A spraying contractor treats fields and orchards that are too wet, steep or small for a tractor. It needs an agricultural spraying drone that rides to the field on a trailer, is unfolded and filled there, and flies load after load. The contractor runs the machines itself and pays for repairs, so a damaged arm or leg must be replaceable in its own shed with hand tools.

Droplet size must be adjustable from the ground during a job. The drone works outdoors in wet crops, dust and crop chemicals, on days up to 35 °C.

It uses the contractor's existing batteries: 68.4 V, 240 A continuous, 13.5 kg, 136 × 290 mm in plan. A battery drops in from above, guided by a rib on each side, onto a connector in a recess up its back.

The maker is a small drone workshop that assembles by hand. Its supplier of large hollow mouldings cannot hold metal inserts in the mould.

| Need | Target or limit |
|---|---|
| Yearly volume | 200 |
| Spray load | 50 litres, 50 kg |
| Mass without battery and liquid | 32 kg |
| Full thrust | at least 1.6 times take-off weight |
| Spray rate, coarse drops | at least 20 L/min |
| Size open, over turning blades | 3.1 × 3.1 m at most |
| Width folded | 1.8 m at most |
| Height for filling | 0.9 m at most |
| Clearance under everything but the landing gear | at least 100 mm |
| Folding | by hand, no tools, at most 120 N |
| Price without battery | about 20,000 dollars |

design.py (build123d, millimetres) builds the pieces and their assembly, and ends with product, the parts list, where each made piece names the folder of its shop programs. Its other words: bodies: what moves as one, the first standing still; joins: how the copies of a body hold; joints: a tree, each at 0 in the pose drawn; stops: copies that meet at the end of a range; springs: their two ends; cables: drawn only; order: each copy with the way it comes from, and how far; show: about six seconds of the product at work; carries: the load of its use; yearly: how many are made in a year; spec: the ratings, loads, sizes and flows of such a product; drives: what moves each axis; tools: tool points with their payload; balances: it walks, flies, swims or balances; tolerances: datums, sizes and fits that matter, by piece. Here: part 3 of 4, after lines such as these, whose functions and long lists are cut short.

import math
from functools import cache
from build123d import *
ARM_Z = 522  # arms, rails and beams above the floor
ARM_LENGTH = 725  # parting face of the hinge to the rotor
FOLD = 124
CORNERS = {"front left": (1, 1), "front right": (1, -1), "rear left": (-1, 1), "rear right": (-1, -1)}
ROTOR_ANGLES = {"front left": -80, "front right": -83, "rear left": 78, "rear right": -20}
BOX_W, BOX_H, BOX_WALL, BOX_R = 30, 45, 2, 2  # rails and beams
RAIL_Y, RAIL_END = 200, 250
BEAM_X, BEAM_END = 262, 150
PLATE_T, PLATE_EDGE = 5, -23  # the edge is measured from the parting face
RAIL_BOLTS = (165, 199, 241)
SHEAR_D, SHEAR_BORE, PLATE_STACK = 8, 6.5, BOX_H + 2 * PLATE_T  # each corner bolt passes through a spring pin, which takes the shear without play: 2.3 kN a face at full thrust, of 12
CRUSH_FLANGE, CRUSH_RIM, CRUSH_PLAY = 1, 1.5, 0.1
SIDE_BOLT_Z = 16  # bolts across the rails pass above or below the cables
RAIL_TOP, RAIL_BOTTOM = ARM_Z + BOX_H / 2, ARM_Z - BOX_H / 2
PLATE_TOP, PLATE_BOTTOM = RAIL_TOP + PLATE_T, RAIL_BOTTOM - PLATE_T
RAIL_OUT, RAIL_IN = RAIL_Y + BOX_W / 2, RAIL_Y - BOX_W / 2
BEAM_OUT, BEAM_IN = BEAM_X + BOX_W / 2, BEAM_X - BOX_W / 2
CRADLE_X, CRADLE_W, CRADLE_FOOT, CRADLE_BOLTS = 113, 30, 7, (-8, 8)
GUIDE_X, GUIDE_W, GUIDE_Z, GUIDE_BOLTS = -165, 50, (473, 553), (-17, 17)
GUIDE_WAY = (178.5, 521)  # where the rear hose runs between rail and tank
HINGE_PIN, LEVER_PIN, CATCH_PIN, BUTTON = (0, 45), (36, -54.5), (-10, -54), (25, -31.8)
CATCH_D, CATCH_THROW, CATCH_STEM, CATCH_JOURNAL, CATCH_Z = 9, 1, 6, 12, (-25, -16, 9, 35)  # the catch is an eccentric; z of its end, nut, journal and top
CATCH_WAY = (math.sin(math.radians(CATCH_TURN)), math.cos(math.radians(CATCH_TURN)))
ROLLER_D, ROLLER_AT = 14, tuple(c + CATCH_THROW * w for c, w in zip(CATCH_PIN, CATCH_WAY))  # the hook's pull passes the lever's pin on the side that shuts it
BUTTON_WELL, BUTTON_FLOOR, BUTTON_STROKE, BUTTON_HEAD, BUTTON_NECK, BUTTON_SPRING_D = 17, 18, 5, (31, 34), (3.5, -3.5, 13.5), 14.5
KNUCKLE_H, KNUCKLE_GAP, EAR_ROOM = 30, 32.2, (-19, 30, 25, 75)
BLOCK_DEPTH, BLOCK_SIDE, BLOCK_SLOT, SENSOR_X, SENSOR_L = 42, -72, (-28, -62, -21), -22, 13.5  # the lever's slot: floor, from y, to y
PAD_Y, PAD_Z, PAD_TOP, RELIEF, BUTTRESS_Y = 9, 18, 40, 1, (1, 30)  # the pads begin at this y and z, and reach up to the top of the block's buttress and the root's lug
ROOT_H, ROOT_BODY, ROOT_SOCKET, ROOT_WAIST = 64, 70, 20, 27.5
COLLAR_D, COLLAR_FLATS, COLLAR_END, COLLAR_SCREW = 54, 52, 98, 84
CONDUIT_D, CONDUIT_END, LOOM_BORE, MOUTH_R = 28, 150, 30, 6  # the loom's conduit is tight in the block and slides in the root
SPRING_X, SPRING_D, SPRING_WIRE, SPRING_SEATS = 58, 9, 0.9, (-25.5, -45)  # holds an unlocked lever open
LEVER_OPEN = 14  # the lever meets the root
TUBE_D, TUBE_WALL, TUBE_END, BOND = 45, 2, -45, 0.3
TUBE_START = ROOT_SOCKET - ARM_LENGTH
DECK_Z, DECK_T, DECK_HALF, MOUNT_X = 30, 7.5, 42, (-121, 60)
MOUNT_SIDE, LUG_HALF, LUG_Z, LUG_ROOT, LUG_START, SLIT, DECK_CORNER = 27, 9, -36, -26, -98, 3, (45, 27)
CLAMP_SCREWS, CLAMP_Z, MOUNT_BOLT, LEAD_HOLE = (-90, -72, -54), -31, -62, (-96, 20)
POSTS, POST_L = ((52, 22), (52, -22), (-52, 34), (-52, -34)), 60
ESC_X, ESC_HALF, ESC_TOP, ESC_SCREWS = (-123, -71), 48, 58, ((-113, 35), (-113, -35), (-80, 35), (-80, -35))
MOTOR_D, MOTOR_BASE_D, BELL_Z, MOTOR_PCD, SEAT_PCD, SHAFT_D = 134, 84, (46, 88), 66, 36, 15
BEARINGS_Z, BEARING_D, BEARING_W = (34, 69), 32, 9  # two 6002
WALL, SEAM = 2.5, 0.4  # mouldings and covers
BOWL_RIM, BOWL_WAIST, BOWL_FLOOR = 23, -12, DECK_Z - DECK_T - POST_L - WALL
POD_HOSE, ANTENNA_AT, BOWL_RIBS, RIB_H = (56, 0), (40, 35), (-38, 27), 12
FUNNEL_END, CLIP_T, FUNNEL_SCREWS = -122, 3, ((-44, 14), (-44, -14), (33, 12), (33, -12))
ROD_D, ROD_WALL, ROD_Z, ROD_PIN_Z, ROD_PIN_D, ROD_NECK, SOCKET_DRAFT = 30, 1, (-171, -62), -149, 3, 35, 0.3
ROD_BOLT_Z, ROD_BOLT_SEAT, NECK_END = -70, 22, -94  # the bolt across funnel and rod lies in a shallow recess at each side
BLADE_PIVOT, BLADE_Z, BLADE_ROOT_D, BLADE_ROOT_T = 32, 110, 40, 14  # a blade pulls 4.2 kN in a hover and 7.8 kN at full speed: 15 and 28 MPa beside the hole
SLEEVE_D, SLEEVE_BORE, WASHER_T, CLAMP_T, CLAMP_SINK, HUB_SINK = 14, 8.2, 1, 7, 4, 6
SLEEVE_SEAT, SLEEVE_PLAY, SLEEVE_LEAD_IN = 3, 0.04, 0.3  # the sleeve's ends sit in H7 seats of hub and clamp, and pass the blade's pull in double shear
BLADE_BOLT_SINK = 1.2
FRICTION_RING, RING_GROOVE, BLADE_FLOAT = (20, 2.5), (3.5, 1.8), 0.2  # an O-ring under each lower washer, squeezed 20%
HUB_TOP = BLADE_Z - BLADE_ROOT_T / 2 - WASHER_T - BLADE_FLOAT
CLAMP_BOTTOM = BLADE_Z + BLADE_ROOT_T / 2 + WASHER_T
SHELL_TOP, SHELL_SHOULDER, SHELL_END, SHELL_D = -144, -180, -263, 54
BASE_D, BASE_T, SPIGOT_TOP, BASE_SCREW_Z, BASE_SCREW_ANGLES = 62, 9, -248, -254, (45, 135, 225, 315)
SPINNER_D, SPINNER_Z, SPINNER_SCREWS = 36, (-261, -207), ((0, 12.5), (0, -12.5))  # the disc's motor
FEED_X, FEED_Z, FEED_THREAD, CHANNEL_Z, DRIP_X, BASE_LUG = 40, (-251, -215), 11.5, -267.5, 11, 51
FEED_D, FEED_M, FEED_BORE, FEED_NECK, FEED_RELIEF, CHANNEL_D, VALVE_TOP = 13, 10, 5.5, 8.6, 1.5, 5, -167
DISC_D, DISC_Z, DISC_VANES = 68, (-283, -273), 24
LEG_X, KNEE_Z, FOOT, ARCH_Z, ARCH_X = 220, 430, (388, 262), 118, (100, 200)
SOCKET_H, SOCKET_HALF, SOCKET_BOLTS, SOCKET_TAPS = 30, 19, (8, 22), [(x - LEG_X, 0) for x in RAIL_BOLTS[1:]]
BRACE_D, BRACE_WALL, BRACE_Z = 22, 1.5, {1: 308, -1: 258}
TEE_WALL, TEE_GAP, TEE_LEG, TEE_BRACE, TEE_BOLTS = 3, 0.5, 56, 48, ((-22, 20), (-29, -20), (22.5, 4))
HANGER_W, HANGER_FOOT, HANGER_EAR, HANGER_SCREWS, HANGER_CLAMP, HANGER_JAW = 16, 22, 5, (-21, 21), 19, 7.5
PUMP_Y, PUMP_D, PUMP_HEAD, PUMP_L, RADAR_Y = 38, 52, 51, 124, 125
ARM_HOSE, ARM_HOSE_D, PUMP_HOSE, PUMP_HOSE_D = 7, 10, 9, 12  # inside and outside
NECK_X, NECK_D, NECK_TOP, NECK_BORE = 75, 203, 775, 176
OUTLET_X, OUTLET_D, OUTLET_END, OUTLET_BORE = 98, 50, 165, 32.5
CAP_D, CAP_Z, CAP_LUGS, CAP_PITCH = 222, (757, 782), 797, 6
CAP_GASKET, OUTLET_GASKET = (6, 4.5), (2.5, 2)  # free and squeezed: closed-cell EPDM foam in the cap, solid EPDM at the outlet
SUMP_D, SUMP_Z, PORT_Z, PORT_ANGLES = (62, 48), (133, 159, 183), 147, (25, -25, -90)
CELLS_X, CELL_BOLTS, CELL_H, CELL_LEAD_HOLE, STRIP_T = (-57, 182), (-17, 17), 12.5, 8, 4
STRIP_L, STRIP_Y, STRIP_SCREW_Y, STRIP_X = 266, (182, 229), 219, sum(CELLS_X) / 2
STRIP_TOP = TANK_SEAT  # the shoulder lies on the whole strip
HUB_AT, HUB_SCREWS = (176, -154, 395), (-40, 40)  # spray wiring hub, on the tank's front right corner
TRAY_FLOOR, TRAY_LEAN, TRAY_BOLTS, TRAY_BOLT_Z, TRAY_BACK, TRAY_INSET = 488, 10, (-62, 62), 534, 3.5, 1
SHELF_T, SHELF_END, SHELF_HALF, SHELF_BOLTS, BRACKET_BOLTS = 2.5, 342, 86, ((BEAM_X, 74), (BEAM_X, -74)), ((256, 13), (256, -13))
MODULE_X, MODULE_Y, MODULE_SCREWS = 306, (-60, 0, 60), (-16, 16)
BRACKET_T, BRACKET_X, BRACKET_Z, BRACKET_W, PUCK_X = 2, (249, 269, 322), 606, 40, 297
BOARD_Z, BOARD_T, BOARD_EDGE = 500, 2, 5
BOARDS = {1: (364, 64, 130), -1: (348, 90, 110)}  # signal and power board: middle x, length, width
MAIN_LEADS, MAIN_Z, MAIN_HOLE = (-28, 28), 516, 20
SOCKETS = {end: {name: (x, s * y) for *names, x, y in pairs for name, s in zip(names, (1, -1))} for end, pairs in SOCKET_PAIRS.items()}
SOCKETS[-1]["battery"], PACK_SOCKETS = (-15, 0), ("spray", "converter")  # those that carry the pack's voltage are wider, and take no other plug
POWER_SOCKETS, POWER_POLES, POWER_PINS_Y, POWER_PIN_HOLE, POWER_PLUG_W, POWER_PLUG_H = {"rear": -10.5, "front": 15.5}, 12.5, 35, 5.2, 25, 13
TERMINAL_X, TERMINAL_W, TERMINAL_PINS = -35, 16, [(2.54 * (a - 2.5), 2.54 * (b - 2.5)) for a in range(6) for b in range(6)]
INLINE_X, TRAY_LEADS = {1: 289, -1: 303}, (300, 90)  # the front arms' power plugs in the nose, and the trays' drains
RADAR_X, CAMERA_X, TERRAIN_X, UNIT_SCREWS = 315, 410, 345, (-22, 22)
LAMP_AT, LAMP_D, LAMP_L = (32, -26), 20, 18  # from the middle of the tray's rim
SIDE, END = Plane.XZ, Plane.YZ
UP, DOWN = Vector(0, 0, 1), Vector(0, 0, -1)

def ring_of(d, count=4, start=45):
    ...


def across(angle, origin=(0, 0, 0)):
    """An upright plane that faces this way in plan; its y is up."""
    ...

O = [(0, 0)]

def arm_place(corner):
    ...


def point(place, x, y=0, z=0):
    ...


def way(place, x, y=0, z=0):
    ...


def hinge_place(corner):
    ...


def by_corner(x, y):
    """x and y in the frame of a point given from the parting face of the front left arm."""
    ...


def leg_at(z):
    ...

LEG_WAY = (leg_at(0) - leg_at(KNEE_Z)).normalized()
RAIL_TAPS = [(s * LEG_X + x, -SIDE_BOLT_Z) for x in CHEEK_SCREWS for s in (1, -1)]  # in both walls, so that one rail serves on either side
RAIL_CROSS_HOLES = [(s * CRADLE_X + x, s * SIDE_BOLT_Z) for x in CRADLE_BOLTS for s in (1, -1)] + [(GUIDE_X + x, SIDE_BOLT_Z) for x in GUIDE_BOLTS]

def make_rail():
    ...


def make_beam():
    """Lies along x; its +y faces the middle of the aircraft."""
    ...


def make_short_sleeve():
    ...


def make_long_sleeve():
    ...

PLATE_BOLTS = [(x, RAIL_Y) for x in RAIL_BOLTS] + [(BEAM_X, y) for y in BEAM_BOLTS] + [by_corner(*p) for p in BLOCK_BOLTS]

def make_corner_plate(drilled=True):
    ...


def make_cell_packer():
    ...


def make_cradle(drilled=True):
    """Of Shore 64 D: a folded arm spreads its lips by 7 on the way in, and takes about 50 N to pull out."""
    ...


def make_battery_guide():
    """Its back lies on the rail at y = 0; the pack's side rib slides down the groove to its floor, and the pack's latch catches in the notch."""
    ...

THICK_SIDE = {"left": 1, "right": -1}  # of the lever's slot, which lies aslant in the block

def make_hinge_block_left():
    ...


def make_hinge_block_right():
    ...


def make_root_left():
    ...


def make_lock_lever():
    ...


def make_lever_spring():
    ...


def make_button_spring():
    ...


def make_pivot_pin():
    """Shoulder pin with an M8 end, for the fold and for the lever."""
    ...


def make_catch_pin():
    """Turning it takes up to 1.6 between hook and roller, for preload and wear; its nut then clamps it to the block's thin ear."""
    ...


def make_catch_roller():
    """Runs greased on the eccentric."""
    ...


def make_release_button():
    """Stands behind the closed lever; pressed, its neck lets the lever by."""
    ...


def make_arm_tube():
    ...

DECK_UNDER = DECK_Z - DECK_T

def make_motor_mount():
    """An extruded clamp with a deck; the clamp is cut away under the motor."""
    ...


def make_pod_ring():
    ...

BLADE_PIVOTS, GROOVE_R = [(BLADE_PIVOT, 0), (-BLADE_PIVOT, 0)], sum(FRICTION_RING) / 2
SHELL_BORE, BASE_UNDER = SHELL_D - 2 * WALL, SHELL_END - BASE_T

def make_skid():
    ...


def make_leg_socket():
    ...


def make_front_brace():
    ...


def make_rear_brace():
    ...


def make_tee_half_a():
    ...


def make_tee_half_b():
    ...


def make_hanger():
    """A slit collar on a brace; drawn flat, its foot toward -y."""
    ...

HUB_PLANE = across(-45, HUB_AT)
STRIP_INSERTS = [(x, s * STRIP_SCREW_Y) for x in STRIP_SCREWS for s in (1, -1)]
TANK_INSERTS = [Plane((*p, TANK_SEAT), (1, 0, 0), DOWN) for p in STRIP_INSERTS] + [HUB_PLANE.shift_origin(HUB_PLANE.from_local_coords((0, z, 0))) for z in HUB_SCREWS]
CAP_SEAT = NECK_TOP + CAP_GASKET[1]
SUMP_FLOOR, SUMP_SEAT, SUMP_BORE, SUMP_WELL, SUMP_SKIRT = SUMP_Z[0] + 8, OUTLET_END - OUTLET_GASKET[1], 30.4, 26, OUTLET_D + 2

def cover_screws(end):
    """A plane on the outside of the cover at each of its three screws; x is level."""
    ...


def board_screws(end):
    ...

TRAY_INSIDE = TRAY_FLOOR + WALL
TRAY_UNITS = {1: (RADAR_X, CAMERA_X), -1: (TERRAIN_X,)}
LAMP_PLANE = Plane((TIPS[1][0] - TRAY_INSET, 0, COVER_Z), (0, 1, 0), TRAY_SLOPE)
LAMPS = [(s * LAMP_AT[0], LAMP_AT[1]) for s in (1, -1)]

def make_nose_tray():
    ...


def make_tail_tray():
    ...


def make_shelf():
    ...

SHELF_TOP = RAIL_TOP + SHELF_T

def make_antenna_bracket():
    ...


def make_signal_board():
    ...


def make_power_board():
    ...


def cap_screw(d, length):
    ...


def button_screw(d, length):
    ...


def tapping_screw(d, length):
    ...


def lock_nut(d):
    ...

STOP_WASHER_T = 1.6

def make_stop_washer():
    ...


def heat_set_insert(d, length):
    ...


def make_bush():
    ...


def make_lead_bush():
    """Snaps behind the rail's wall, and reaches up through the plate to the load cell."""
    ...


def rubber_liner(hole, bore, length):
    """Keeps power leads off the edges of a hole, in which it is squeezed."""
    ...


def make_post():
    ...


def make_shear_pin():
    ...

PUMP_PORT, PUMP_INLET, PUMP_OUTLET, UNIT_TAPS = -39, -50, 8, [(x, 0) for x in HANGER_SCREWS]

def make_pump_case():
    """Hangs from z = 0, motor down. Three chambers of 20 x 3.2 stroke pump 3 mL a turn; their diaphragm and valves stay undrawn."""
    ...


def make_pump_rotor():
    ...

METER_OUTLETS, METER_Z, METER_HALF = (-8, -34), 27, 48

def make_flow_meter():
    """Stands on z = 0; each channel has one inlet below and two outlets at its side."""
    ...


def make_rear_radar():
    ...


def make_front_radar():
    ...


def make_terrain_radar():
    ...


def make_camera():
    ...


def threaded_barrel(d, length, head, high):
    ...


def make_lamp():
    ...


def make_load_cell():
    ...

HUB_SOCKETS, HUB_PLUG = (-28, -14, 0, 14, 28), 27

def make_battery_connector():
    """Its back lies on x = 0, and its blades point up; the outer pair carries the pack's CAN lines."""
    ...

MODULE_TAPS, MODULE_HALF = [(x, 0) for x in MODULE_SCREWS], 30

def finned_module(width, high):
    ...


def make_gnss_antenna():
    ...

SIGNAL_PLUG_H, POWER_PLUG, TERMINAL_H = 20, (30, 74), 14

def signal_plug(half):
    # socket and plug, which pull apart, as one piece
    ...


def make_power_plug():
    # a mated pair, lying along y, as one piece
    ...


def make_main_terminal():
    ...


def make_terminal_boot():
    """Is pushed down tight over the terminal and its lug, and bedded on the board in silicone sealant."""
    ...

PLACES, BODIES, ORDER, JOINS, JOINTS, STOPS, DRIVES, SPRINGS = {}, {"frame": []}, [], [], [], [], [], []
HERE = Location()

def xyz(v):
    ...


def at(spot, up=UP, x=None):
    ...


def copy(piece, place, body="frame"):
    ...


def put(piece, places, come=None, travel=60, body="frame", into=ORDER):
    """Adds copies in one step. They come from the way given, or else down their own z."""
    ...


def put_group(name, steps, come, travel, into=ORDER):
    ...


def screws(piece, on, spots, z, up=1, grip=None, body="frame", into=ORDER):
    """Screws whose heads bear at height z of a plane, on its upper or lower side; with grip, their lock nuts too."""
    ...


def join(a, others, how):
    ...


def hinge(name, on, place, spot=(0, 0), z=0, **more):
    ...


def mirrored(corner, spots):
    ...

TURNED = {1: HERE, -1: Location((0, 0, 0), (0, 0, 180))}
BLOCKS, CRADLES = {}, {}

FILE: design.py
def build_frame():
    plate = lambda sx, sy, z: at((0, 0, z), (0, 0, sx * sy), (sx, 0, 0))
    put("Corner plate", [plate(*s, RAIL_BOTTOM - PLATE_T / 2) for s in CORNERS.values()], UP)
    for s in (1, -1):
        place, steps = Location((0, s * RAIL_Y, ARM_Z)), []
        rail = put("Rail", place, into=steps)
        join(rail, put("Long sleeve", [place * at((CELLS_X[0] + x, 0, -BOX_H / 2), DOWN) for x in CELL_BOLTS], into=steps), "glue")  # retaining compound
        for side, spots in ((-s, RAIL_CROSS_HOLES[:-2]), (s, RAIL_CROSS_HOLES[-2:])):  # each flange faces away from the cradle or guide
            join(rail, put("Short sleeve", [place * at((x, side * BOX_W / 2, z), (0, side, 0)) for x, z in spots], into=steps), "glue")
        join(rail, put("Lead bush", [place * Location((x, 0, BOX_H / 2)) for x in CELLS_X], None, 10, into=steps), "snap")
        put_group(f"rail {s}", steps, UP, 80)
    for s in (1, -1):
        place, steps = Location((s * BEAM_X, 0, ARM_Z), (0, 0, 90 * s)), []
        beam = put("Beam", place, into=steps)
        join(beam, put("Long sleeve", [place * at((y, BEAM_X - x, -BOX_H / 2), DOWN) for x, y in SHELF_BOLTS + BRACKET_BOLTS * (s > 0)], into=steps), "glue")
        join(beam, put("Short sleeve", [place * at((y, BOX_W / 2, TRAY_BOLT_Z - ARM_Z), (0, 1, 0)) for y in TRAY_BOLTS], into=steps), "glue")
        put_group(f"beam {s}", steps, UP, 80)
    for corner in CORNERS:
        place, steps = hinge_place(corner), []
        block = BLOCKS[corner] = put(f"Hinge block {corner.split()[1]}", place, UP, into=steps)
        for s in (1, -1):
            join(block, put("Bush", place * at((*HINGE_PIN, s * KNUCKLE_H / 2), (0, 0, s)), into=steps), "press")
        put("Lock sensor", place * at((SENSOR_X, BLOCK_SIDE, 0), (0, -1, 0)), into=steps)  # 1 from the hook's tip: it switches in the last degree, when the button has risen
        put_group(f"{corner} hinge block", steps, UP, 80)
    for corner, top in zip(CORNERS, put("Corner plate", [plate(*s, RAIL_TOP + PLATE_T / 2) for s in CORNERS.values()], UP)):
        join(top, put("Shear pin", [Location((*p, PLATE_TOP)) for p in mirrored(corner, PLATE_BOLTS)]), "press")
    put("Cell packer", [Location((CELLS_X[0], s * RAIL_Y, RAIL_TOP)) for s in (1, -1)])
    put("Load cell", [Location((x, s * RAIL_Y, PLATE_TOP)) for x in CELLS_X for s in (1, -1)])
    put("Leg socket", [Location((sx * LEG_X, sy * RAIL_Y, PLATE_BOTTOM)) * TURNED[sy] for sx, sy in CORNERS.values()], DOWN)
    sunk = PLATE_TOP + CELL_H - 6.5
    rails = lambda *xs: [(x, s * RAIL_Y) for x in xs for s in (1, -1)]
    screws("Screw M6x65", HERE, [p for c in CORNERS for p in mirrored(c, PLATE_BOLTS[3:])] + rails(-RAIL_BOLTS[0]), PLATE_TOP, grip=PLATE_STACK)
    screws("Screw M6x70", HERE, rails(RAIL_BOLTS[2], -RAIL_BOLTS[2], -RAIL_BOLTS[1]), PLATE_TOP)
    screws("Screw M6x75", HERE, rails(RAIL_BOLTS[1]), sunk)
    screws("Screw M6x70", HERE, rails(RAIL_BOLTS[0]), sunk, grip=sunk - PLATE_BOTTOM)
    screws("Screw M6x65", HERE, rails(*(CELLS_X[0] + x for x in CELL_BOLTS)), sunk, grip=sunk - RAIL_BOTTOM + CRUSH_FLANGE)
    for s in (1, -1):
        flank, steps = across(90 * s), []  # its x runs aft on the left, forward on the right
        place = Location((GUIDE_X, s * RAIL_IN, 0)) * TURNED[s]
        guide = put("Battery guide", place, into=steps)
        join(guide, put("Guide insert", [place * at((x, 0, ARM_Z + SIDE_BOLT_Z), (0, 1, 0)) for x in GUIDE_BOLTS], into=steps), "press")
        put_group(f"battery guide {s}", steps, (0, -s, 0), 50)
        screws("Screw M5x40", flank, [(-s * (GUIDE_X + x), ARM_Z + SIDE_BOLT_Z) for x in GUIDE_BOLTS], RAIL_OUT + CRUSH_FLANGE)
        screws("Button screw M4x6", flank, [(x, ARM_Z + z) for x, z in RAIL_TAPS], RAIL_Y + SOCKET_HALF)
        for end, name in ((1, "front"), (-1, "rear")):
            CRADLES[f"{name} {'left' if s > 0 else 'right'}"] = put("Cradle", at((-end * CRADLE_X, s * RAIL_OUT, ARM_Z), (0, 0, end), (s * end, 0, 0)), (0, s, 0))
            screws("Screw M5x45", flank, [(s * (end * CRADLE_X + x), ARM_Z - end * SIDE_BOLT_Z) for x in CRADLE_BOLTS], RAIL_OUT + CRADLE_FOOT, grip=BOX_W + CRADLE_FOOT + CRUSH_FLANGE)


def brace_middle(end):
    return Vector(end * leg_at(BRACE_Z[end]).X, 0, BRACE_Z[end])


def hung(end, y, below=1):
    """The face of a hanger's foot."""
    return Location(brace_middle(end) + Vector(0, y, -below * HANGER_FOOT))


def build_landing_gear():
    for s in (1, -1):
        put("Skid", TURNED[s], DOWN)
        screws("Screw M5x45", across(90 * s), [(x, PLATE_BOTTOM - z) for x in (LEG_X, -LEG_X) for z in SOCKET_BOLTS], RAIL_Y + SOCKET_HALF, grip=2 * SOCKET_HALF)
    for end, name, hangers in ((1, "Front", ((0, -1), (PUMP_Y, 1), (-PUMP_Y, 1))), (-1, "Rear", ((RADAR_Y, 1),))):
        steps = []
        tube = put(f"{name} brace", Location(brace_middle(end)), UP, into=steps)
        for y, below in hangers:
            place = at(brace_middle(end) + Vector(0, y, 0), (0, -below, 0), (1, 0, 0))
            join(tube, put("Hanger", place, (0, math.copysign(1, y), 0), 230, into=steps), "clamp")
            screws("Screw M4x16", place * Location(END), [(HANGER_CLAMP, 0)], HANGER_JAW, into=steps)
        for y, below in hangers:
            if below < 0:
                put("Flow meter", hung(end, y, below), UP, into=steps)
            elif end < 0:
                put("Rear radar", hung(end, y), DOWN, into=steps)
            else:
                pump = "left pump" if y > 0 else "right pump"
                parts = [copy("Pump case", hung(end, y)), copy("Pump rotor", hung(end, y), pump)]
                steps.append({"put": parts, "from": xyz(DOWN), "travel": 60})
                hinge(pump, "frame", hung(end, y), z=-60)
                DRIVES.append({"joint": pump, "by": parts, "rated": 0.19, "peak": 0.3, "speed": 24000})
            screws("Screw M5x12", hung(end, y, below), UNIT_TAPS, below * HANGER_EAR, below, into=steps)
        put_group(f"{name} brace", steps, (end, 0, 0), 120)
        for s in (1, -1):
            leg, x = Vector(end * LEG_WAY.X, s * LEG_WAY.Y, LEG_WAY.Z), Vector(0, s, 0)
            place = at(brace_middle(end) + x * leg_at(BRACE_Z[end]).Y, x.cross(leg), x)
            for half, side in (("A", 1), ("B", -1)):
                join(put(f"Tee half {half}", place, way(place, 0, 0, side), 30), tube, "clamp")
            screws("Screw M4x14", place, TEE_BOLTS, TEE_GAP + TEE_WALL, grip=2 * (TEE_GAP + TEE_WALL))


def board_place(end):
    return TURNED[end] * Location((BOARDS[end][0], 0, BOARD_Z))


INLINE_Z, PLUG_L = TRAY_INSIDE + POWER_PLUG_W / 2, POWER_PLUG[1] - POWER_PLUG[0]


def build_bays():
    for end, name in ((1, "Nose"), (-1, "Tail")):
        place, steps = TURNED[end], []
        tray_copy = put(f"{name} tray", place, into=steps)
        for piece, x in zip(("Front radar", "Camera") if end > 0 else ("Terrain radar",), TRAY_UNITS[end]):
            put(piece, place * Location((x, 0, TRAY_FLOOR)), DOWN, into=steps)
            screws("Button screw M4x8", place, [(x, y) for y in UNIT_SCREWS], TRAY_INSIDE, into=steps)
        for plane in cover_screws(end):
            join(tray_copy, put("Cover insert", place * Location(plane.offset(-WALL)), None, 10, into=steps), "press")
        if end > 0:
            join(tray_copy, put("Lamp", [Location(LAMP_PLANE) * Location(p) for p in LAMPS], into=steps), "snap")
        put_group(f"{name} tray", steps, (end, 0, 0), 200)
        if end < 0:
            join(tray_copy, put("Main lead liner", [at((-BEAM_IN, y, MAIN_Z), (1, 0, 0)) for y in MAIN_LEADS], None, 40), "press")
            put("Battery connector", Location((-BEAM_IN, 0, 0)), (1, 0, 0))
        flange = 5 if end < 0 else CRUSH_FLANGE
        screws("Screw M5x50" if end < 0 else "Screw M5x45", place * Location(END), [(y, TRAY_BOLT_Z) for y in TRAY_BOLTS], BEAM_IN - flange, -1, BOX_W + TRAY_BACK + flange)
        ORDER[-1] = {"put": ORDER[-1]["put"], "path": [[12 * end, 0, 0], [0, 0, 60]]}
        steps, top = [], board_place(end) * Location((0, 0, BOARD_T))
        card = put("Signal board" if end > 0 else "Power board", board_place(end), into=steps)
        join(card, put("Signal plug", [top * Location(p) for k, p in SOCKETS[end].items() if k not in PACK_SOCKETS], into=steps), "solder")
        if end < 0:
            join(card, put("Supply plug", [top * Location(SOCKETS[end][k]) for k in PACK_SOCKETS], into=steps), "solder")
            join(card, put("Power plug", [top * Location((x, s * POWER_PLUG[0], 0)) * TURNED[s] for x in POWER_SOCKETS.values() for s in (1, -1)], into=steps), "solder")
            for seat in (top * Location((TERMINAL_X, y, 0)) for y in MAIN_LEADS):
                join(card, put("Main terminal", seat, into=steps), "solder")
                join(card, put("Terminal boot", seat, into=steps), "glue")
        put_group(f"{name} board", steps, UP, 80)
        screws("Tapping screw 2.9x9.5", board_place(end), board_screws(end), BOARD_T)
        if end > 0:
            join(tray_copy, put("Inline plug", [at((x - s * POWER_PLUG_H / 2, s * PLUG_L / 2, INLINE_Z), (s, 0, 0), UP) for s, x in INLINE_X.items()], UP), "glue")  # foam tape under the fixed half
        steps = []
        put("Shelf", place * Location((0, 0, RAIL_TOP)), into=steps)
        for piece, y in zip(("Radio module", "Flight controller", "Positioning module") if end > 0 else ("Spray controller", "Satellite antenna", "Converter"), MODULE_Y):
            put(piece, place * Location((MODULE_X, y, SHELF_TOP)), into=steps)
        screws("Button screw M4x8", place, [(MODULE_X + x, y) for x in MODULE_SCREWS for y in MODULE_Y], RAIL_TOP, -1, into=steps)
        put_group(f"{name} shelf", steps, UP, 60)
        screws("Screw M5x55", place, SHELF_BOLTS, SHELF_TOP, grip=BOX_H + SHELF_T + CRUSH_FLANGE)
    steps = []
    put("Antenna bracket", HERE, into=steps)
    put("Satellite antenna", Location((PUCK_X, 0, BRACKET_Z)), into=steps)
    screws("Button screw M4x8", HERE, [(PUCK_X + x, 0) for x in MODULE_SCREWS], BRACKET_Z - BRACKET_T, -1, into=steps)
    put_group("satellite antenna", steps, UP, 60)
    screws("Screw M5x60", HERE, BRACKET_BOLTS, SHELF_TOP + BRACKET_T, grip=BOX_H + SHELF_T + BRACKET_T + CRUSH_FLANGE)
    ORDER[-1] = {"put": ORDER[-1]["put"], "path": [[0, 0, -16], [-150, 0, 0], [0, 0, 250]]}


def pivot_pin(place, spot, body, into):
    up = math.copysign(1, way(place, 0, 0, 1).Z)
    put("Pivot pin", place * at((*spot, up * ROOT_H / 2), (0, 0, up), (1, 0, 0)), None, 80, body, into)
    put("Lock nut M8", place * at((*spot, -up * ROOT_H / 2), (0, 0, -up), (1, 0, 0)), None, 15, body, into)


def build_arm(corner):
    arm, joint, body, lock, steps = arm_place(corner), hinge_place(corner), f"{corner} fold", f"{corner} lock", []
    root = put(f"Root {corner.split()[1]}", joint, UP, body=body, into=steps)
    tube = put("Arm tube", arm, way(arm, 1), 90, body, steps)
    join(root, tube, "glue")  # epoxy, 0.15 thick
    for s in (1, -1):  # their tips pin the tube, and leave its bore free
        screws("Button screw M5x6", arm * Location(SIDE), [(COLLAR_SCREW - ARM_LENGTH, 0)], s * COLLAR_FLATS / 2, s, body=body, into=steps)
    mount = put("Motor mount", arm, way(arm, 1), 90, body, steps)
    join(tube, mount, "clamp")
    join(mount, put("Loom liner", arm * Location((LEAD_HOLE[0], 0, DECK_Z)), None, 15, body, steps), "press")
    screws("Screw M5x16", arm * Location(SIDE), [(x, CLAMP_Z) for x in CLAMP_SCREWS], LUG_HALF, body=body, into=steps)
    screws("Screw M5x65", arm * Location(SIDE), [(MOUNT_BOLT, 0)], MOUNT_SIDE, grip=2 * MOUNT_SIDE, body=body, into=steps)
    spring = put("Lever spring", joint * at((SPRING_X, SPRING_SEATS[0], 0), (0, -1, 0)), body=body, into=steps)
    lever = put("Lock lever", joint, way(joint, 0, -1), 60, lock, steps)
    pivot_pin(joint, LEVER_PIN, body, steps)
    well, release = joint * at((*BUTTON, 0), (0, 0, sense(corner)), (1, 0, 0)), f"{corner} release"
    button_spring = put("Button spring", well * Location((0, 0, BUTTON_FLOOR)), body=body, into=steps)
    button = put("Release button", well, body=release, into=steps)
    washer = put("Stop washer", well * at((0, 0, -BUTTON_FLOOR), DOWN), body=release, into=steps)
    screws("Button screw M6x8", well, O, -BUTTON_FLOOR - STOP_WASHER_T, -1, body=release, into=steps)
    roller = put("Catch roller", joint * Location((*ROLLER_AT, 0)), way(joint, 0, -1), 30, f"{corner} roller", steps)  # its grease holds it in the hook until the pin is in
    put_group(f"{corner} arm", steps, way(joint, 1), 60)
    pivot_pin(joint, HINGE_PIN, body, ORDER)
    seat = joint * at((*CATCH_PIN, 0), (0, 0, THICK_SIDE[corner.split()[1]]), (*CATCH_WAY, 0))
    put("Catch pin", seat)
    put("Lock nut M6", seat * at((0, 0, CATCH_Z[1]), DOWN), None, 12)  # tightened once the lever shuts with 95 N
    hinge(f"{corner} roller", "frame", joint, ROLLER_AT)
    SPRINGS.extend([{"copy": spring, "from": [body, xyz(point(joint, SPRING_X, SPRING_SEATS[0]))], "to": [lock, xyz(point(joint, SPRING_X, SPRING_SEATS[1]))]},
                    {"copy": button_spring, "from": [body, xyz(point(well, 0, 0, BUTTON_FLOOR))], "to": [release, xyz(point(well, 0, 0, BUTTON_HEAD[0]))]}])
    hinge(body, "frame", joint, HINGE_PIN, range=[0, FOLD], holds_by="hand" if corner.startswith("front") else [lever, roller], after=FOLD_AFTER[corner])
    hinge(lock, body, joint, LEVER_PIN, range=[-LEVER_OPEN, 0], holds_by=[button, lever], after={release: BUTTON_STROKE})
    JOINTS.append({"name": release, "type": "slide", "on": body, "moves": release, "at": xyz(well.position), "axis": xyz(way(well, 0, 0, -1)), "range": [0, BUTTON_STROKE]})
    STOPS.extend([{"joint": body, "at": 0, "between": [root, BLOCKS[corner]]}, {"joint": body, "at": FOLD, "between": [tube, CRADLES[corner]]},
                  {"joint": lock, "at": 0, "between": [lever, roller]}, {"joint": lock, "at": -LEVER_OPEN, "between": [lever, root]},
                  {"joint": release, "at": 0, "between": [washer, root]}, {"joint": release, "at": BUTTON_STROKE, "between": [button, root]}])


def build_pod(corner):
    arm, body, rotor, spinner = arm_place(corner), f"{corner} fold", f"{corner} rotor", f"{corner} atomizer"
    put("Pod ring", arm, body=body)
    put("Post", [arm * Location((*p, DECK_UNDER - POST_L)) for p in POSTS], DOWN, body=body)
    screws("Button screw M4x16", arm, POSTS, DECK_Z + WALL, body=body)
    put("Speed controller", arm, body=body)
    screws("Screw M4x16", arm, ESC_SCREWS, DECK_UNDER, -1, body=body)
    motor = [copy("Motor stator", arm, body), copy("Motor bell", rotor_place(corner), rotor)]
    ORDER.append({"put": motor + [copy("Motor bearing", arm * Location((0, 0, z)), body) for z in BEARINGS_Z], "from": xyz(UP), "travel": 60})
    screws("Screw M6x16", arm, ring_of(MOTOR_PCD), DECK_UNDER, -1, body=body)
    hinge(rotor, body, arm, z=BELL_Z[0])
    DRIVES.append({"joint": rotor, "by": motor, "rated": 12, "peak": 21.5, "speed": 20400})

    steps = []
    put("Atomizer base", arm, body=body, into=steps)
    put("Channel plug", arm * at((BASE_LUG, 0, CHANNEL_Z), (1, 0, 0)), None, 10, body, steps)
    small = [copy("Disc motor", arm, body), copy("Disc shaft", arm, spinner)]
    steps.append({"put": small, "from": xyz(UP), "travel": 60})  # its face is bedded on the base in heat paste
    screws("Screw M3x12", arm, SPINNER_SCREWS, BASE_UNDER + 4, -1, body=body, into=steps)
    put("Feed pipe", arm * Location((FEED_X, 0, FEED_Z[0])), body=body, into=steps)
    put("Valve", arm * Location((FEED_X, 0, FEED_Z[1])), body=body, into=steps)
    put("Spray disc", arm, DOWN, 30, spinner, steps)
    put("Dome nut", arm * at((0, 0, DISC_Z[0]), DOWN), None, 15, spinner, steps)
    hinge(spinner, body, arm, z=SPINNER_Z[0])
    DRIVES.append({"joint": spinner, "by": small, "rated": 0.1, "peak": 0.2, "speed": 90000})
    shell = put("Atomizer shell", arm, UP, 110, body, steps)
    for angle in BASE_SCREW_ANGLES:
        screws("Button screw M3x8", arm * Location(across(angle)), [(0, BASE_SCREW_Z)], SHELL_D / 2 - 0.1, body=body, into=steps)
    rod = put("Spray rod", arm, body=body, into=steps)
    join(rod, put("Hose clip", arm * Location((0, 0, FUNNEL_END - CLIP_T)), body=body, into=steps), "press")
    join(rod, [shell, put("Rod funnel", arm, UP, 70, body, steps)], "glue")
    join(shell, put("Rod pin", arm * at((0, -18, ROD_PIN_Z), (0, 1, 0)), None, 40, body, steps), "press")
    screws("Screw M4x50", arm * Location(SIDE), [(0, ROD_BOLT_Z)], ROD_BOLT_SEAT, grip=2 * ROD_BOLT_SEAT, body=body, into=steps)
    bowl = put("Pod bowl", arm, body=body, into=steps)
    screws("Tapping screw 3.9x13", arm, FUNNEL_SCREWS, BOWL_FLOOR + WALL, body=body, into=steps)
    if corner == "front right":
        join(bowl, put("Whip antenna", arm * Location((*ANTENNA_AT, BOWL_FLOOR)), DOWN, 20, body, steps), "snap")
    put_group(f"{corner} spray rod", steps, DOWN, 80)
    screws("Button screw M4x10", arm, POSTS, BOWL_FLOOR, -1, body=body)


def rotor_place(corner):
    return Location(arm_place(corner).position, (0, 0, ROTOR_ANGLES[corner]))


def sense(corner):
    """1 for a rotor that turns anticlockwise from above."""
    return math.prod(CORNERS[corner])


def build_propeller(corner):
    place, rotor = rotor_place(corner), f"{corner} rotor"
    hub = put("Prop hub", place, body=rotor)
    screws("Screw M5x16", place, ring_of(SEAT_PCD), HUB_TOP - HUB_SINK, body=rotor)
    put("Blade sleeve", [place * Location((*p, HUB_TOP - SLEEVE_SEAT)) for p in BLADE_PIVOTS], body=rotor)
    put("Friction ring", [place * Location((*p, HUB_TOP + (BLADE_FLOAT - RING_GROOVE[1]) / 2)) for p in BLADE_PIVOTS], body=rotor)
    washers = put("Blade washer", [place * Location((*p, HUB_TOP + BLADE_FLOAT)) for p in BLADE_PIVOTS], body=rotor)
    roots = {f"{corner} blade {k + 1}": place * TURNED[s] * Location((BLADE_PIVOT, 0, BLADE_Z)) for k, s in enumerate((1, -1))}
    blades = [put("Blade CCW" if sense(corner) > 0 else "Blade CW", root, body=name) for name, root in roots.items()]
    put("Blade washer", [place * Location((*p, CLAMP_BOTTOM - WASHER_T)) for p in BLADE_PIVOTS], body=rotor)
    put("Prop clamp", place * Location((0, 0, CLAMP_BOTTOM)), body=rotor)
    screws("Button screw M8x35", place, BLADE_PIVOTS, CLAMP_BOTTOM + CLAMP_T - BLADE_BOLT_SINK, body=rotor)
    for (name, root), one, fellow, washer in zip(roots.items(), blades, blades[::-1], washers):
        ends = {sense(corner) * angle: stop for angle, stop in zip(BLADE_FOLD, (hub, fellow))}
        hinge(name, rotor, root, range=sorted(ends), holds_by=[washer, one])  # the friction ring presses them together
        STOPS.extend({"joint": name, "at": angle, "between": [one, stop]} for angle, stop in ends.items())


def build_tank():
    put("Tank strip", [Location((STRIP_X, s * RAIL_Y, STRIP_TOP)) * TURNED[s] for s in (1, -1)])
    screws("Countersunk screw M4x12", HERE, [(x, s * RAIL_Y) for x in CELLS_X for s in (1, -1)], STRIP_TOP)
    steps, outlet = [], Location((OUTLET_X, 0, 0))
    tank = put("Tank", HERE, into=steps)
    for planes in (TANK_INSERTS[:-2], TANK_INSERTS[-2:]):
        join(tank, put("Tank insert", [Location(plane) for plane in planes], None, 20, into=steps), "press")
    put_group("tank", steps, UP, 450)
    for s, spots in ((1, STRIP_INSERTS[::2]), (-1, STRIP_INSERTS[1::2])):  # in from the side, over the rail
        screws("Button screw M5x12", HERE, spots, STRIP_TOP - STRIP_T, -1)
        ORDER[-1] = {"put": ORDER[-1]["put"], "path": [[0, 0, -14], [0, 40 * s, 0]]}
    put("Spray hub", Location(HUB_PLANE), None, 20)
    screws("Screw M5x10", HUB_PLANE, [(0, z) for z in HUB_SCREWS], 3)
    put("Outlet union", outlet, UP, 630)
    steps = []
    put("Outlet sump", outlet, into=steps)
    for angle, piece in zip(PORT_ANGLES, ("Hose barb", "Hose barb", "Level sensor")):
        put(piece, outlet * Location(across(angle)) * Location((0, PORT_Z, SUMP_D[1] / 2)), None, 20, into=steps)
    put("Outlet gasket", outlet * Location((0, 0, SUMP_SEAT)), into=steps)
    put_group("outlet", steps, DOWN, 30)
    put("Outlet filter", outlet, DOWN, 105)
    neck, steps = Location((NECK_X, 0, 0)), []
    join(put("Strainer", neck, UP, 80), tank, "rests")
    cap = put("Tank cap", neck, body="cap", into=steps)
    join(cap, put("Cap gasket", neck * Location((0, 0, CAP_SEAT - CAP_GASKET[0])), DOWN, body="cap", into=steps), "press")
    join(cap, put("Breather", neck * Location((0, 0, CAP_Z[1] + 8)), body="cap", into=steps), "snap")
    put_group("cap", steps, UP, 30)
    ORDER[-1].update(lead=CAP_PITCH, at=[NECK_X, 0, NECK_TOP])
    JOINTS.append({"name": "cap", "type": "screw", "on": "frame", "moves": "cap", "at": [NECK_X, 0, NECK_TOP], "axis": [0, 0, 1], "pitch": CAP_PITCH, "range": [0, 400], "comes_out": True})


def clamp_hoses():
    """Each clamp is threaded on its hose, and pinched shut over the barb."""
    meter, seats = hung(1, 0, -1), []
    for s in (1, -1):
        pump, nozzle = hung(1, s * PUMP_Y), across(s * PORT_ANGLES[0], (OUTLET_X, 0, PORT_Z))
        seats += [at(nozzle.offset(SUMP_D[1] / 2 + 12).origin, nozzle.z_dir, UP), *(pump * at((PUMP_PORT, 0, z), UP, (0, s, 0)) for z in (PUMP_INLET + 6, PUMP_OUTLET - 6)),
                  meter * at((PUMP_PORT, s * PUMP_Y, 4), UP, (0, s, 0))]
    ORDER.append({"put": [copy("Pump hose clamp", seat) for seat in seats], "in_place": "threaded"})
    clamps = [copy("Arm hose clamp", meter * at((x, s * (METER_HALF + 9), METER_Z), (0, s, 0), UP)) for x in METER_OUTLETS for s in (1, -1)]
    clamps += [copy("Arm hose clamp", arm_place(c) * Location((FEED_X, 0, VALVE_TOP - 6)), f"{c} fold") for c in CORNERS]
    ORDER.append({"put": clamps, "in_place": "threaded"})


def close_covers():
    for end, name in ((1, "Nose"), (-1, "Tail")):
        put(f"{name} cover", TURNED[end], UP, 110)
        for plane in cover_screws(end):
            screws("Button screw M3x8", TURNED[end] * Location(plane), O, 0.1)


BLADE_FOLD, BLADE_STOWED = (-120.5, 138), 86  # the blade meets the hub one way and its fellow's root the other


def stowed(corner, heading):
    """Joint values that fold a propeller's blades together, pointing so many degrees from the arm toward the side it folds to."""
    arm = way(arm_place(corner), 1)
    turn = math.degrees(math.atan2(arm.Y, arm.X)) + sense(corner) * heading - ROTOR_ANGLES[corner] - 90
    return {f"{corner} rotor": round((turn + 180) % 360 - 180), f"{corner} blade 1": BLADE_STOWED, f"{corner} blade 2": -BLADE_STOWED}


def unlocked(corner):
    return {f"{corner} release": BUTTON_STROKE, f"{corner} lock": -LEVER_OPEN}


def ready_to_fold(side, trail):
    return {**stowed(f"front {side}", 205), **stowed(f"rear {side}", trail), **unlocked(f"front {side}"), **unlocked(f"rear {side}")}


FRONT_ASIDE, REAR_ASIDE, TRAILS = 48, 96, (242, 202)  # the rear motor passes under a front arm that is part folded, its lever laid back against the tube
TUCK = {"front": 18, "rear": 25}  # the blades of the folded arms are turned in by so much
FOLD_AFTER = {}
for side in ("left", "right"):
    FOLD_AFTER[f"rear {side}"] = {**ready_to_fold(side, TRAILS[0]), f"front {side} fold": FRONT_ASIDE, f"front {side} lock": 0}
    FOLD_AFTER[f"front {side}"] = {**ready_to_fold(side, TRAILS[1]), f"rear {side} fold": REAR_ASIDE}

build_frame()
build_landing_gear()
build_bays()
for each in CORNERS:
    build_arm(each)
    build_pod(each)
build_tank()
clamp_hoses()
close_covers()
for each in CORNERS:
    build_propeller(each)



CABLES = []
RED, BLACK_WIRE, SLEEVED, HOSE = "#b3261e plastic", "black rubber", "#24262b plastic", "#e4e8e6 plastic"
LOOM = {"hose": (-4.5, -4.5), "first pole": (5, 6), "second pole": (-4, 7), "signal": (7, -3), "coax": (-9.5, 1.5)}  # side by side in the hinge's bore: across and up
SPREAD, COIL_X, COIL_R, COIL_TURNS = 1.85, (-520, -175), 16.5, 4  # beyond its conduit the loom lies in a coil, which pays out the 100 that the fold takes
LOOM_TOP, LOOM_LOW, SOCKET_TOP = 537, 505, BOARD_Z + BOARD_T + SIGNAL_PLUG_H
RAIL_WAYS = {"inner": RAIL_Y - 7.7, "outer": RAIL_Y + 7.7}  # on each side of the rail's bolts
POLES, COLOURS = {"first pole": 1, "second pole": -1}, {1: RED, -1: BLACK_WIRE}  # the keyed plugs face opposite ways, so plus is the first pole on the left only


def cable(d, finish, *stretches):
    """Each stretch is a body and the corners that it holds; the bends are as wide as the straights allow, up to six diameters."""
    bodies, spots = zip(*((body, Vector(p)) for body, corners in stretches for p in corners))
    runs = [b - a for a, b in zip(spots, spots[1:])]
    ways = [run.normalized() for run in runs]
    halves = [0, *(math.tan(math.radians(a.get_angle(b)) / 2) for a, b in zip(ways, ways[1:])), 0]
    room = [run.length / (a + b + 1e-6) for run, a, b in zip(runs, halves, halves[1:])]
    marks = [(bodies[0], spots[0], ways[0])]
    for k in range(1, len(runs)):
        radius, a, b = min(6 * d, room[k - 1], room[k]), ways[k - 1], ways[k]
        marks.append((bodies[k], spots[k] - a * (radius * halves[k]), a))
        if halves[k] > 0.45:
            marks.append((bodies[k], spots[k] + (b - a).normalized() * (radius * (math.hypot(1, halves[k]) - 1)), (a + b).normalized()))
        marks.append((bodies[k], spots[k] + b * (radius * halves[k]), b))
    marks.append((bodies[-1], spots[-1], ways[-1]))
    marks = [m for m, after in zip(marks, marks[1:]) if (m[1] - after[1]).length > 0.8] + marks[-1:]
    CABLES.append({"d": d, "finish": finish, "through": [[body, xyz(spot), xyz(heading)] for body, spot, heading in marks]})


def lead(d, *corners, finish=SLEEVED):
    cable(d, finish, ("frame", corners))


def bay(end, *spots):
    """Points of the nose or tail as it is drawn."""
    return [(end * x, end * y, z) for x, y, z in spots]


def socket(end, name, high=LOOM_TOP):
    """Up out of a plug on a board."""
    x, y = SOCKETS[end][name]
    return bay(end, (BOARDS[end][0] + x, y, SOCKET_TOP), (BOARDS[end][0] + x, y, high))


def module(end, y, out=22):
    """Out of the plugs of a module on a shelf."""
    return bay(end, *((MODULE_X + MODULE_HALF + 6 + x, y, SHELF_TOP + 9) for x in (0, out)))


def in_hinge(corner, x, y, z):
    return point(hinge_place(corner), x, y, z * sense(corner))


def in_arm(corner, *spots):
    return [point(arm_place(corner), x, y * sense(corner), z) for x, y, z in spots]

def along_arm(corner, kind):
    """From the hinge's bore to the pod."""
    y, z = LOOM[kind]
    start, steps = math.atan2(z, y), 5 * COIL_TURNS
    coil = [(COIL_X[0] + (COIL_X[1] - COIL_X[0]) * k / steps, COIL_R * math.cos(a), COIL_R * math.sin(a)) for k in range(steps + 1) for a in [start + math.tau * k / 5]]
    return in_arm(corner, (TUBE_START + 5, y, z), (CONDUIT_END - ARM_LENGTH + 10, y, z), *coil)


def arm_cable(corner, kind, d, finish, before, behind, after, rise=0):
    """before: its way in the frame; it turns into the bore so far behind the parting face; after: its way in the pod."""
    y, z = LOOM[kind]
    cable(d, finish, ("frame", [*before, in_hinge(corner, -behind, y, z + rise), in_hinge(corner, 2 - BLOCK_DEPTH, y, z)]), (f"{corner} fold", along_arm(corner, kind) + after))


def out_of_rail(corner, channel, z, level, x):
    """From inside a rail, behind the hinge block, to the window of the bay, which it passes at x."""
    y, behind = RAIL_WAYS[channel], -BLOCK_DEPTH - 6 - 7 * (channel == "inner")
    a, b = (Vector(by_corner(behind, side)) for side in (0, -38))
    turn = a + (a - b) * ((y - a.Y) / (a - b).Y)
    return mirrored(corner, [(RAIL_BOLTS[1], y, z), (RAIL_BOLTS[2] - 10, y, level), (turn.X, y, level), (b.X, b.Y, level), (x, 112, min(level, LOOM_TOP))])


def along_rail(side, channel, z, level, x):
    return out_of_rail(f"rear {side}", channel, z, level, x)[::-1] + out_of_rail(f"front {side}", channel, z, level, x)


def wire_arm(corner):
    (sx, sy), (end, side), body, arm = CORNERS[corner], corner.split(), f"{corner} fold", arm_place(corner)
    hole = LEAD_HOLE[0]
    # Corrugated conduit, 23 inside: in the fold it bends round the hinge pin at a radius of 45, and it pushes the loom back into the tube as the arm opens
    cable(CONDUIT_D, SLEEVED, ("frame", [in_hinge(corner, x, 0, 0) for x in (-BLOCK_DEPTH, -RELIEF - MOUTH_R)]), (body, in_arm(corner, (TUBE_START, 0, 0), (CONDUIT_END - ARM_LENGTH, 0, 0))))
    for pole, s in POLES.items():
        spread = SPREAD * LOOM[pole][0], SPREAD * LOOM[pole][1]
        if sx > 0:
            x, z = INLINE_X[-sy], INLINE_Z + s * POWER_POLES / 2
            start = [(x, sy * PLUG_L / 2, z), (x, sy * 55, z)]
        else:
            x = BOARDS[-1][0] + POWER_SOCKETS["rear"] - s * POWER_POLES / 2
            start = mirrored(corner, [(x, POWER_PLUG[1], MAIN_Z - 9), (x, 90 - 4 * s, MAIN_Z - 9)])
        window = mirrored(corner, [(294 - 4 * s, 112 - 2 * s, 522 + 4 * s), (294 - 4 * s, 145, 531 + 3 * s)])
        arm_cable(corner, pole, 6, COLOURS[s * sy], start + window, 65 + 2 * s, in_arm(corner, (-140, 6 * s, spread[1] - 1), (hole - 1.5, 3.6 * s, 9.5), (hole - 1.5, 3.6 * s, DECK_Z)), 3 + 3 * s)
    arm_cable(corner, "signal", 4, SLEEVED, socket(sx, f"{side} arm") + mirrored(corner, [(303, 116, 532), (300, 146, 520)]), 56,
              in_arm(corner, (-135, 12, -3), (hole + 5.5, 3, -3), (hole + 5.5, 3, DECK_Z)))
    lead(3, *socket(sx, f"{side} lock"), *mirrored(corner, [(311, 116, 530), (316, 139, 528)]), *(in_hinge(corner, x, BLOCK_SIDE - 6, 0) for x in (-BLOCK_DEPTH - 5, SENSOR_X - 6)))
    for y in (-9, 0, 9):
        cable(5, BLACK_WIRE, (body, in_arm(corner, (ESC_X[1], y, DECK_Z + 4.5), (1 - MOTOR_BASE_D / 2, y, DECK_Z + 4.5))))
    cable(4, SLEEVED, (body, in_arm(corner, (hole + 5, -3, DECK_Z), (hole + 5, -3, DECK_UNDER), (hole + 5, -3, 8), (5, 2.5, 8), (5, 2.5, SPINNER_Z[1]))))

    outlet = Vector(brace_middle(1).X + METER_OUTLETS[sx < 0], METER_HALF + 6, BRACE_Z[1] + HANGER_FOOT + METER_Z)
    rising = mirrored(corner, [by_corner(-75, LOOM["hose"][0])])[0]
    if sx > 0:
        start = mirrored(corner, [tuple(outlet), (outlet.X, abs(rising[1]), outlet.Z)])
    else:
        start = [(x, sy * y, z) for x, y, z in (tuple(outlet), (outlet.X, 115, outlet.Z), (207, 160, 412), (207, 166, GUIDE_WAY[1]), (150, *GUIDE_WAY), (-190, *GUIDE_WAY),
                                                (-224, 157, GUIDE_WAY[1]), (-222, 157, 465), (-206, 150, 398), (-286, 160, 398))] + [(*rising, 465)]
    y, z = (SPREAD * c for c in LOOM["hose"])
    arm_cable(corner, "hose", ARM_HOSE_D, HOSE, start, 75, in_arm(corner, (-120, y, z), (TUBE_END, y, z), (*POD_HOSE, z + 3), (*POD_HOSE, BOWL_FLOOR), (*POD_HOSE, -72), (FEED_X, 0, -106), (FEED_X, 0, VALVE_TOP - 10)))
    if corner == "front right":
        start = module(1, MODULE_Y[0] - 8) + [(364, -80, 534), (311, -112, 526), (301, -148, 525)]
        arm_cable(corner, "coax", 2.5, BLACK_WIRE, start, 50, in_arm(corner, (-120, -15, 6), (TUBE_END + 15, -15, 6)) + [point(arm, *ANTENNA_AT, z) for z in (6, BOWL_FLOOR + 8)])


def wire_frame():
    for y, finish in zip(MAIN_LEADS, COLOURS.values()):
        lead(10, *bay(-1, (BEAM_IN, y, MAIN_Z), (BOARDS[-1][0] + TERMINAL_X - 20, y, MAIN_Z)), finish=finish)
    for side, sy in (("left", 1), ("right", -1)):
        for s, channel in zip(POLES.values(), RAIL_WAYS):
            x, z = BOARDS[-1][0] + POWER_SOCKETS["front"] - s * POWER_POLES / 2, INLINE_Z + s * POWER_POLES / 2
            run = along_rail(side, channel, 513, LOOM_LOW, 313 - 4 * s)
            lead(6, (-x, sy * POWER_PLUG[1], MAIN_Z - 9), (-x, sy * (92 - 3 * s), MAIN_Z - 9), *run, (INLINE_X[sy], sy * 55, z), (INLINE_X[sy], sy * PLUG_L / 2, z), finish=COLOURS[s * sy])
        for x, z in zip(CELLS_X, (528.5, 532)):
            tail = [p for p in out_of_rail(f"front {side}", "outer", z, 540, 316) if p[0] > x + 40]
            lead(3, (x, sy * RAIL_Y, PLATE_TOP), (x, sy * RAIL_Y, z), (x + 10, sy * RAIL_WAYS["outer"], z), *tail, *socket(1, f"{side} cells")[::-1])
        lamp = [LAMP_PLANE.from_local_coords((sy * LAMP_AT[0], LAMP_AT[1], -LAMP_L - x)) for x in (12, 0)]
        lead(3, *socket(1, f"{side} lamp", 543), (lamp[0].X - 20, sy * LAMP_AT[0], 543), *lamp)
    lead(4, *socket(-1, "trunk"), *along_rail("left", "inner", 530, 540, 313), *socket(1, "trunk")[::-1])
    for name, x in zip(("radar", "camera"), TRAY_UNITS[1]):
        lead(4, (x, 0, TRAY_FLOOR), (x, 0, LOOM_TOP), *socket(1, name)[::-1])
    lead(4, *module(1, 0, 12), *socket(1, "controller", SHELF_TOP + 9)[::-1])
    for s in (1, -1):
        lead(3, *module(1, s * (MODULE_Y[2] - 8)), *module(1, s * 9)[::-1])
    lead(2.5, (PUCK_X + 28, 0, BRACKET_Z + 4), (PUCK_X + 45, 0, BRACKET_Z + 4), (366, MODULE_Y[2], 580), *module(1, MODULE_Y[2], 24)[::-1], finish=BLACK_WIRE)
    lead(2.5, *bay(-1, (MODULE_X + 28, 0, SHELF_TOP + 4), (358, 0, SHELF_TOP + 4), (358, -70, 534)), *along_rail("left", "outer", 522, 536, 320), (364, 80, 534), *module(1, MODULE_Y[2] + 8)[::-1], finish=BLACK_WIRE)
    lead(3, *module(-1, MODULE_Y[2] + 8, 22), *bay(-1, (364, 80, 534)), *along_rail("right", "outer", 522, 536, 320), (372, -76, 536), (372, -30, SHELF_TOP + 9), *module(1, -4.5, 30)[::-1])
    lead(3, (CAMERA_X + 3.8, 0, TRAY_FLOOR), (CAMERA_X + 3.8, 0, SHELF_TOP + 2), (390, MODULE_Y[0], SHELF_TOP + 9), *module(1, MODULE_Y[0], 30)[::-1])
    beside = MAIN_LEADS[0] + 6.6
    lead(3, *bay(-1, (BEAM_IN, beside, MAIN_Z), (285, beside, MAIN_Z), (296, -10, MAIN_Z), (310, 0, LOOM_TOP)), *socket(-1, "battery")[::-1])
    for name, y in zip(("spray controller", "converter"), MODULE_Y[::2]):
        lead(4, *module(-1, y, 16), *socket(-1, name, SHELF_TOP + 9)[::-1])
    lead(2.5, *bay(-1, (TERRAIN_X, 0, TRAY_FLOOR - 1), (TERRAIN_X, 0, BOARD_Z - 4.5), (293, 0, BOARD_Z - 4.5), (293, 0, LOOM_TOP)), *socket(-1, "terrain")[::-1])
    radar, drain = point(hung(-1, RADAR_Y), 0, 42, -38), (-TRAY_LEADS[0], TRAY_LEADS[1])
    lead(4, radar, radar + Vector(0, 25, 0), (radar.X + 34, radar.Y + 25, 245), *((-leg_at(z).X, leg_at(z).Y - 22, z) for z in (330, KNEE_Z - 30)), (*drain, 460), (*drain, LOOM_TOP), *socket(-1, "radar")[::-1])


def wire_spray():
    hub = [[HUB_PLANE.from_local_coords((0, z, HUB_PLUG + out)) for out in (0, 15)] for z in HUB_SOCKETS]
    lead(4, *socket(-1, "spray"), *out_of_rail("rear right", "inner", 530, 540, 313)[::-1], (262, -RAIL_WAYS["inner"], 530), (256, -174, 510), (256, -174, 465), (226, -168, 440), *hub[4][::-1])
    front = brace_middle(1).X
    meter = Vector(front - 48, -12, BRACE_Z[1] + HANGER_FOOT + METER_Z)
    lead(4, *hub[3], (228, -160, 380), (205, -110, meter.Z), (205, meter.Y, meter.Z), meter)
    for s, plug in zip((1, -1), hub[2:0:-1]):
        motor = point(hung(1, s * PUMP_Y), 0, 0, -86)
        back = Vector(-1, -1, 0).normalized()
        lead(4, *plug, (224 + 2 * s, -160, 352 + 8 * s), (212, s * PUMP_Y - 50, 255), motor + back * 56, motor + back * (PUMP_D / 2))
        port, nozzle = Vector(front + PUMP_PORT, s * PUMP_Y, BRACE_Z[1] - HANGER_FOOT), across(s * PORT_ANGLES[0], (OUTLET_X, 0, PORT_Z))
        lead(PUMP_HOSE_D, nozzle.offset(SUMP_D[1] / 2 + 8).origin, nozzle.offset(PUMP_Y / math.sin(math.radians(PORT_ANGLES[0]))).origin, (port.X, port.Y, PORT_Z), port + UP * (PUMP_INLET + 10), finish=HOSE)
        lead(PUMP_HOSE_D, port + UP * (PUMP_OUTLET - 10), port + UP * (2 * HANGER_FOOT + 8), finish=HOSE)
    sensor = Vector(OUTLET_X, -SUMP_D[1] / 2 - 14, PORT_Z)
    lead(3, *hub[0], (216, -160, 330), (204, -100, 210), sensor + Vector(0, -24, 0), sensor)


for each in CORNERS:
    wire_arm(each)
wire_frame()
wire_spray()


def placed(name, piece):
    return [place * piece for place in PLACES[name]]


if __name__ == "__main__":
    assembly = Compound(children=[
        *placed("Corner plate", make_corner_plate()),  # Corner plate
        *placed("Rail", make_rail()),  # Rail
        *placed("Long sleeve", make_long_sleeve()),  # Long sleeve
        *placed("Short sleeve", make_short_sleeve()),  # Short sleeve
        *placed("Lead bush", make_lead_bush()),  # Lead bush
        *placed("Beam", make_beam()),  # Beam
        *placed("Hinge block left", make_hinge_block_left()),  # Hinge block left
        *placed("Bush", make_bush()),  # Bush
        *placed("Lock sensor", threaded_barrel(8, SENSOR_L, 11, 12)),  # Lock sensor
        *placed("Hinge block right", make_hinge_block_right()),  # Hinge block right
        *placed("Shear pin", make_shear_pin()),  # Shear pin
        *placed("Cell packer", make_cell_packer()),  # Cell packer
        *placed("Load cell", make_load_cell()),  # Load cell
        *placed("Leg socket", make_leg_socket()),  # Leg socket
        *placed("Screw M6x65", cap_screw(6, 65)),  # Screw M6x65
        *placed("Lock nut M6", lock_nut(6)),  # Lock nut M6
        *placed("Screw M6x70", cap_screw(6, 70)),  # Screw M6x70
        *placed("Screw M6x75", cap_screw(6, 75)),  # Screw M6x75
        *placed("Battery guide", make_battery_guide()),  # Battery guide
        *placed("Guide insert", heat_set_insert(5, 8)),  # Guide insert
        *placed("Screw M5x40", cap_screw(5, 40)),  # Screw M5x40
        *placed("Button screw M4x6", button_screw(4, 6)),  # Button screw M4x6
        *placed("Cradle", make_cradle()),  # Cradle
        *placed("Screw M5x45", cap_screw(5, 45)),  # Screw M5x45
        *placed("Lock nut M5", lock_nut(5)),  # Lock nut M5
        *placed("Skid", make_skid()),  # Skid
        *placed("Front brace", make_front_brace()),  # Front brace
        *placed("Hanger", make_hanger()),  # Hanger
        *placed("Screw M4x16", cap_screw(4, 16)),  # Screw M4x16
        *placed("Flow meter", make_flow_meter()),  # Flow meter
        *placed("Screw M5x12", cap_screw(5, 12)),  # Screw M5x12
        *placed("Pump case", make_pump_case()),  # Pump case
        *placed("Pump rotor", make_pump_rotor()),  # Pump rotor
        *placed("Tee half A", make_tee_half_a()),  # Tee half A
        *placed("Tee half B", make_tee_half_b()),  # Tee half B
        *placed("Screw M4x14", cap_screw(4, 14)),  # Screw M4x14
        *placed("Lock nut M4", lock_nut(4)),  # Lock nut M4
        *placed("Rear brace", make_rear_brace()),  # Rear brace
        *placed("Rear radar", make_rear_radar()),  # Rear radar
        *placed("Nose tray", make_nose_tray()),  # Nose tray
        *placed("Front radar", make_front_radar()),  # Front radar
        *placed("Button screw M4x8", button_screw(4, 8)),  # Button screw M4x8
        *placed("Camera", make_camera()),  # Camera
        *placed("Cover insert", heat_set_insert(3, 4)),  # Cover insert
        *placed("Lamp", make_lamp()),  # Lamp
        *placed("Signal board", make_signal_board()),  # Signal board
        *placed("Signal plug", signal_plug(5)),  # Signal plug
        *placed("Tapping screw 2.9x9.5", tapping_screw(2.9, 9.5)),  # Tapping screw 2.9x9.5
        *placed("Inline plug", make_power_plug()),  # Inline plug
        *placed("Shelf", make_shelf()),  # Shelf
        *placed("Radio module", finned_module(48, 22)),  # Radio module
        *placed("Flight controller", finned_module(64, 30)),  # Flight controller
        *placed("Positioning module", finned_module(48, 22)),  # Positioning module
        *placed("Screw M5x55", cap_screw(5, 55)),  # Screw M5x55
        *placed("Tail tray", make_tail_tray()),  # Tail tray
        *placed("Terrain radar", make_terrain_radar()),  # Terrain radar
        *placed("Main lead liner", rubber_liner(MAIN_HOLE, TERMINAL_W + 0.5, BOX_W + TRAY_BACK)),  # Main lead liner
        *placed("Battery connector", make_battery_connector()),  # Battery connector
        *placed("Screw M5x50", cap_screw(5, 50)),  # Screw M5x50
        *placed("Power board", make_power_board()),  # Power board
        *placed("Supply plug", signal_plug(6)),  # Supply plug
        *placed("Power plug", make_power_plug()),  # Power plug
        *placed("Main terminal", make_main_terminal()),  # Main terminal
        *placed("Terminal boot", make_terminal_boot()),  # Terminal boot
        *placed("Converter", finned_module(48, 28)),  # Converter
        *placed("Satellite antenna", make_gnss_antenna()),  # Satellite antenna
        *placed("Spray controller", finned_module(48, 22)),  # Spray controller
        *placed("Antenna bracket", make_antenna_bracket()),  # Antenna bracket
        *placed("Screw M5x60", cap_screw(5, 60)),  # Screw M5x60
        *placed("Root left", make_root_left()),  # Root left
        *placed("Arm tube", make_arm_tube()),  # Arm tube
        *placed("Button screw M5x6", button_screw(5, 6)),  # Button screw M5x6
        *placed("Motor mount", make_motor_mount()),  # Motor mount
        *placed("Loom liner", rubber_liner(LEAD_HOLE[1], 18, 10)),  # Loom liner
        *placed("Screw M5x16", cap_screw(5, 16)),  # Screw M5x16
        *placed("Screw M5x65", cap_screw(5, 65)),  # Screw M5x65
        *placed("Lever spring", make_lever_spring()),  # Lever spring
        *placed("Lock lever", make_lock_lever()),  # Lock lever
        *placed("Pivot pin", make_pivot_pin()),  # Pivot pin
        *placed("Lock nut M8", lock_nut(8)),  # Lock nut M8
        *placed("Button spring", make_button_spring()),  # Button spring
        *placed("Release button", make_release_button()),  # Release button
        *placed("Stop washer", make_stop_washer()),  # Stop washer
        *placed("Button screw M6x8", button_screw(6, 8)),  # Button screw M6x8
        *placed("Catch roller", make_catch_roller()),  # Catch roller
        *placed("Catch pin", make_catch_pin()),  # Catch pin
        *placed("Pod ring", make_pod_ring()),  # Pod ring
        *placed("Post", make_post()),  # Post
        *placed("Button screw M4x16", button_screw(4, 16)),  # Button screw M4x16
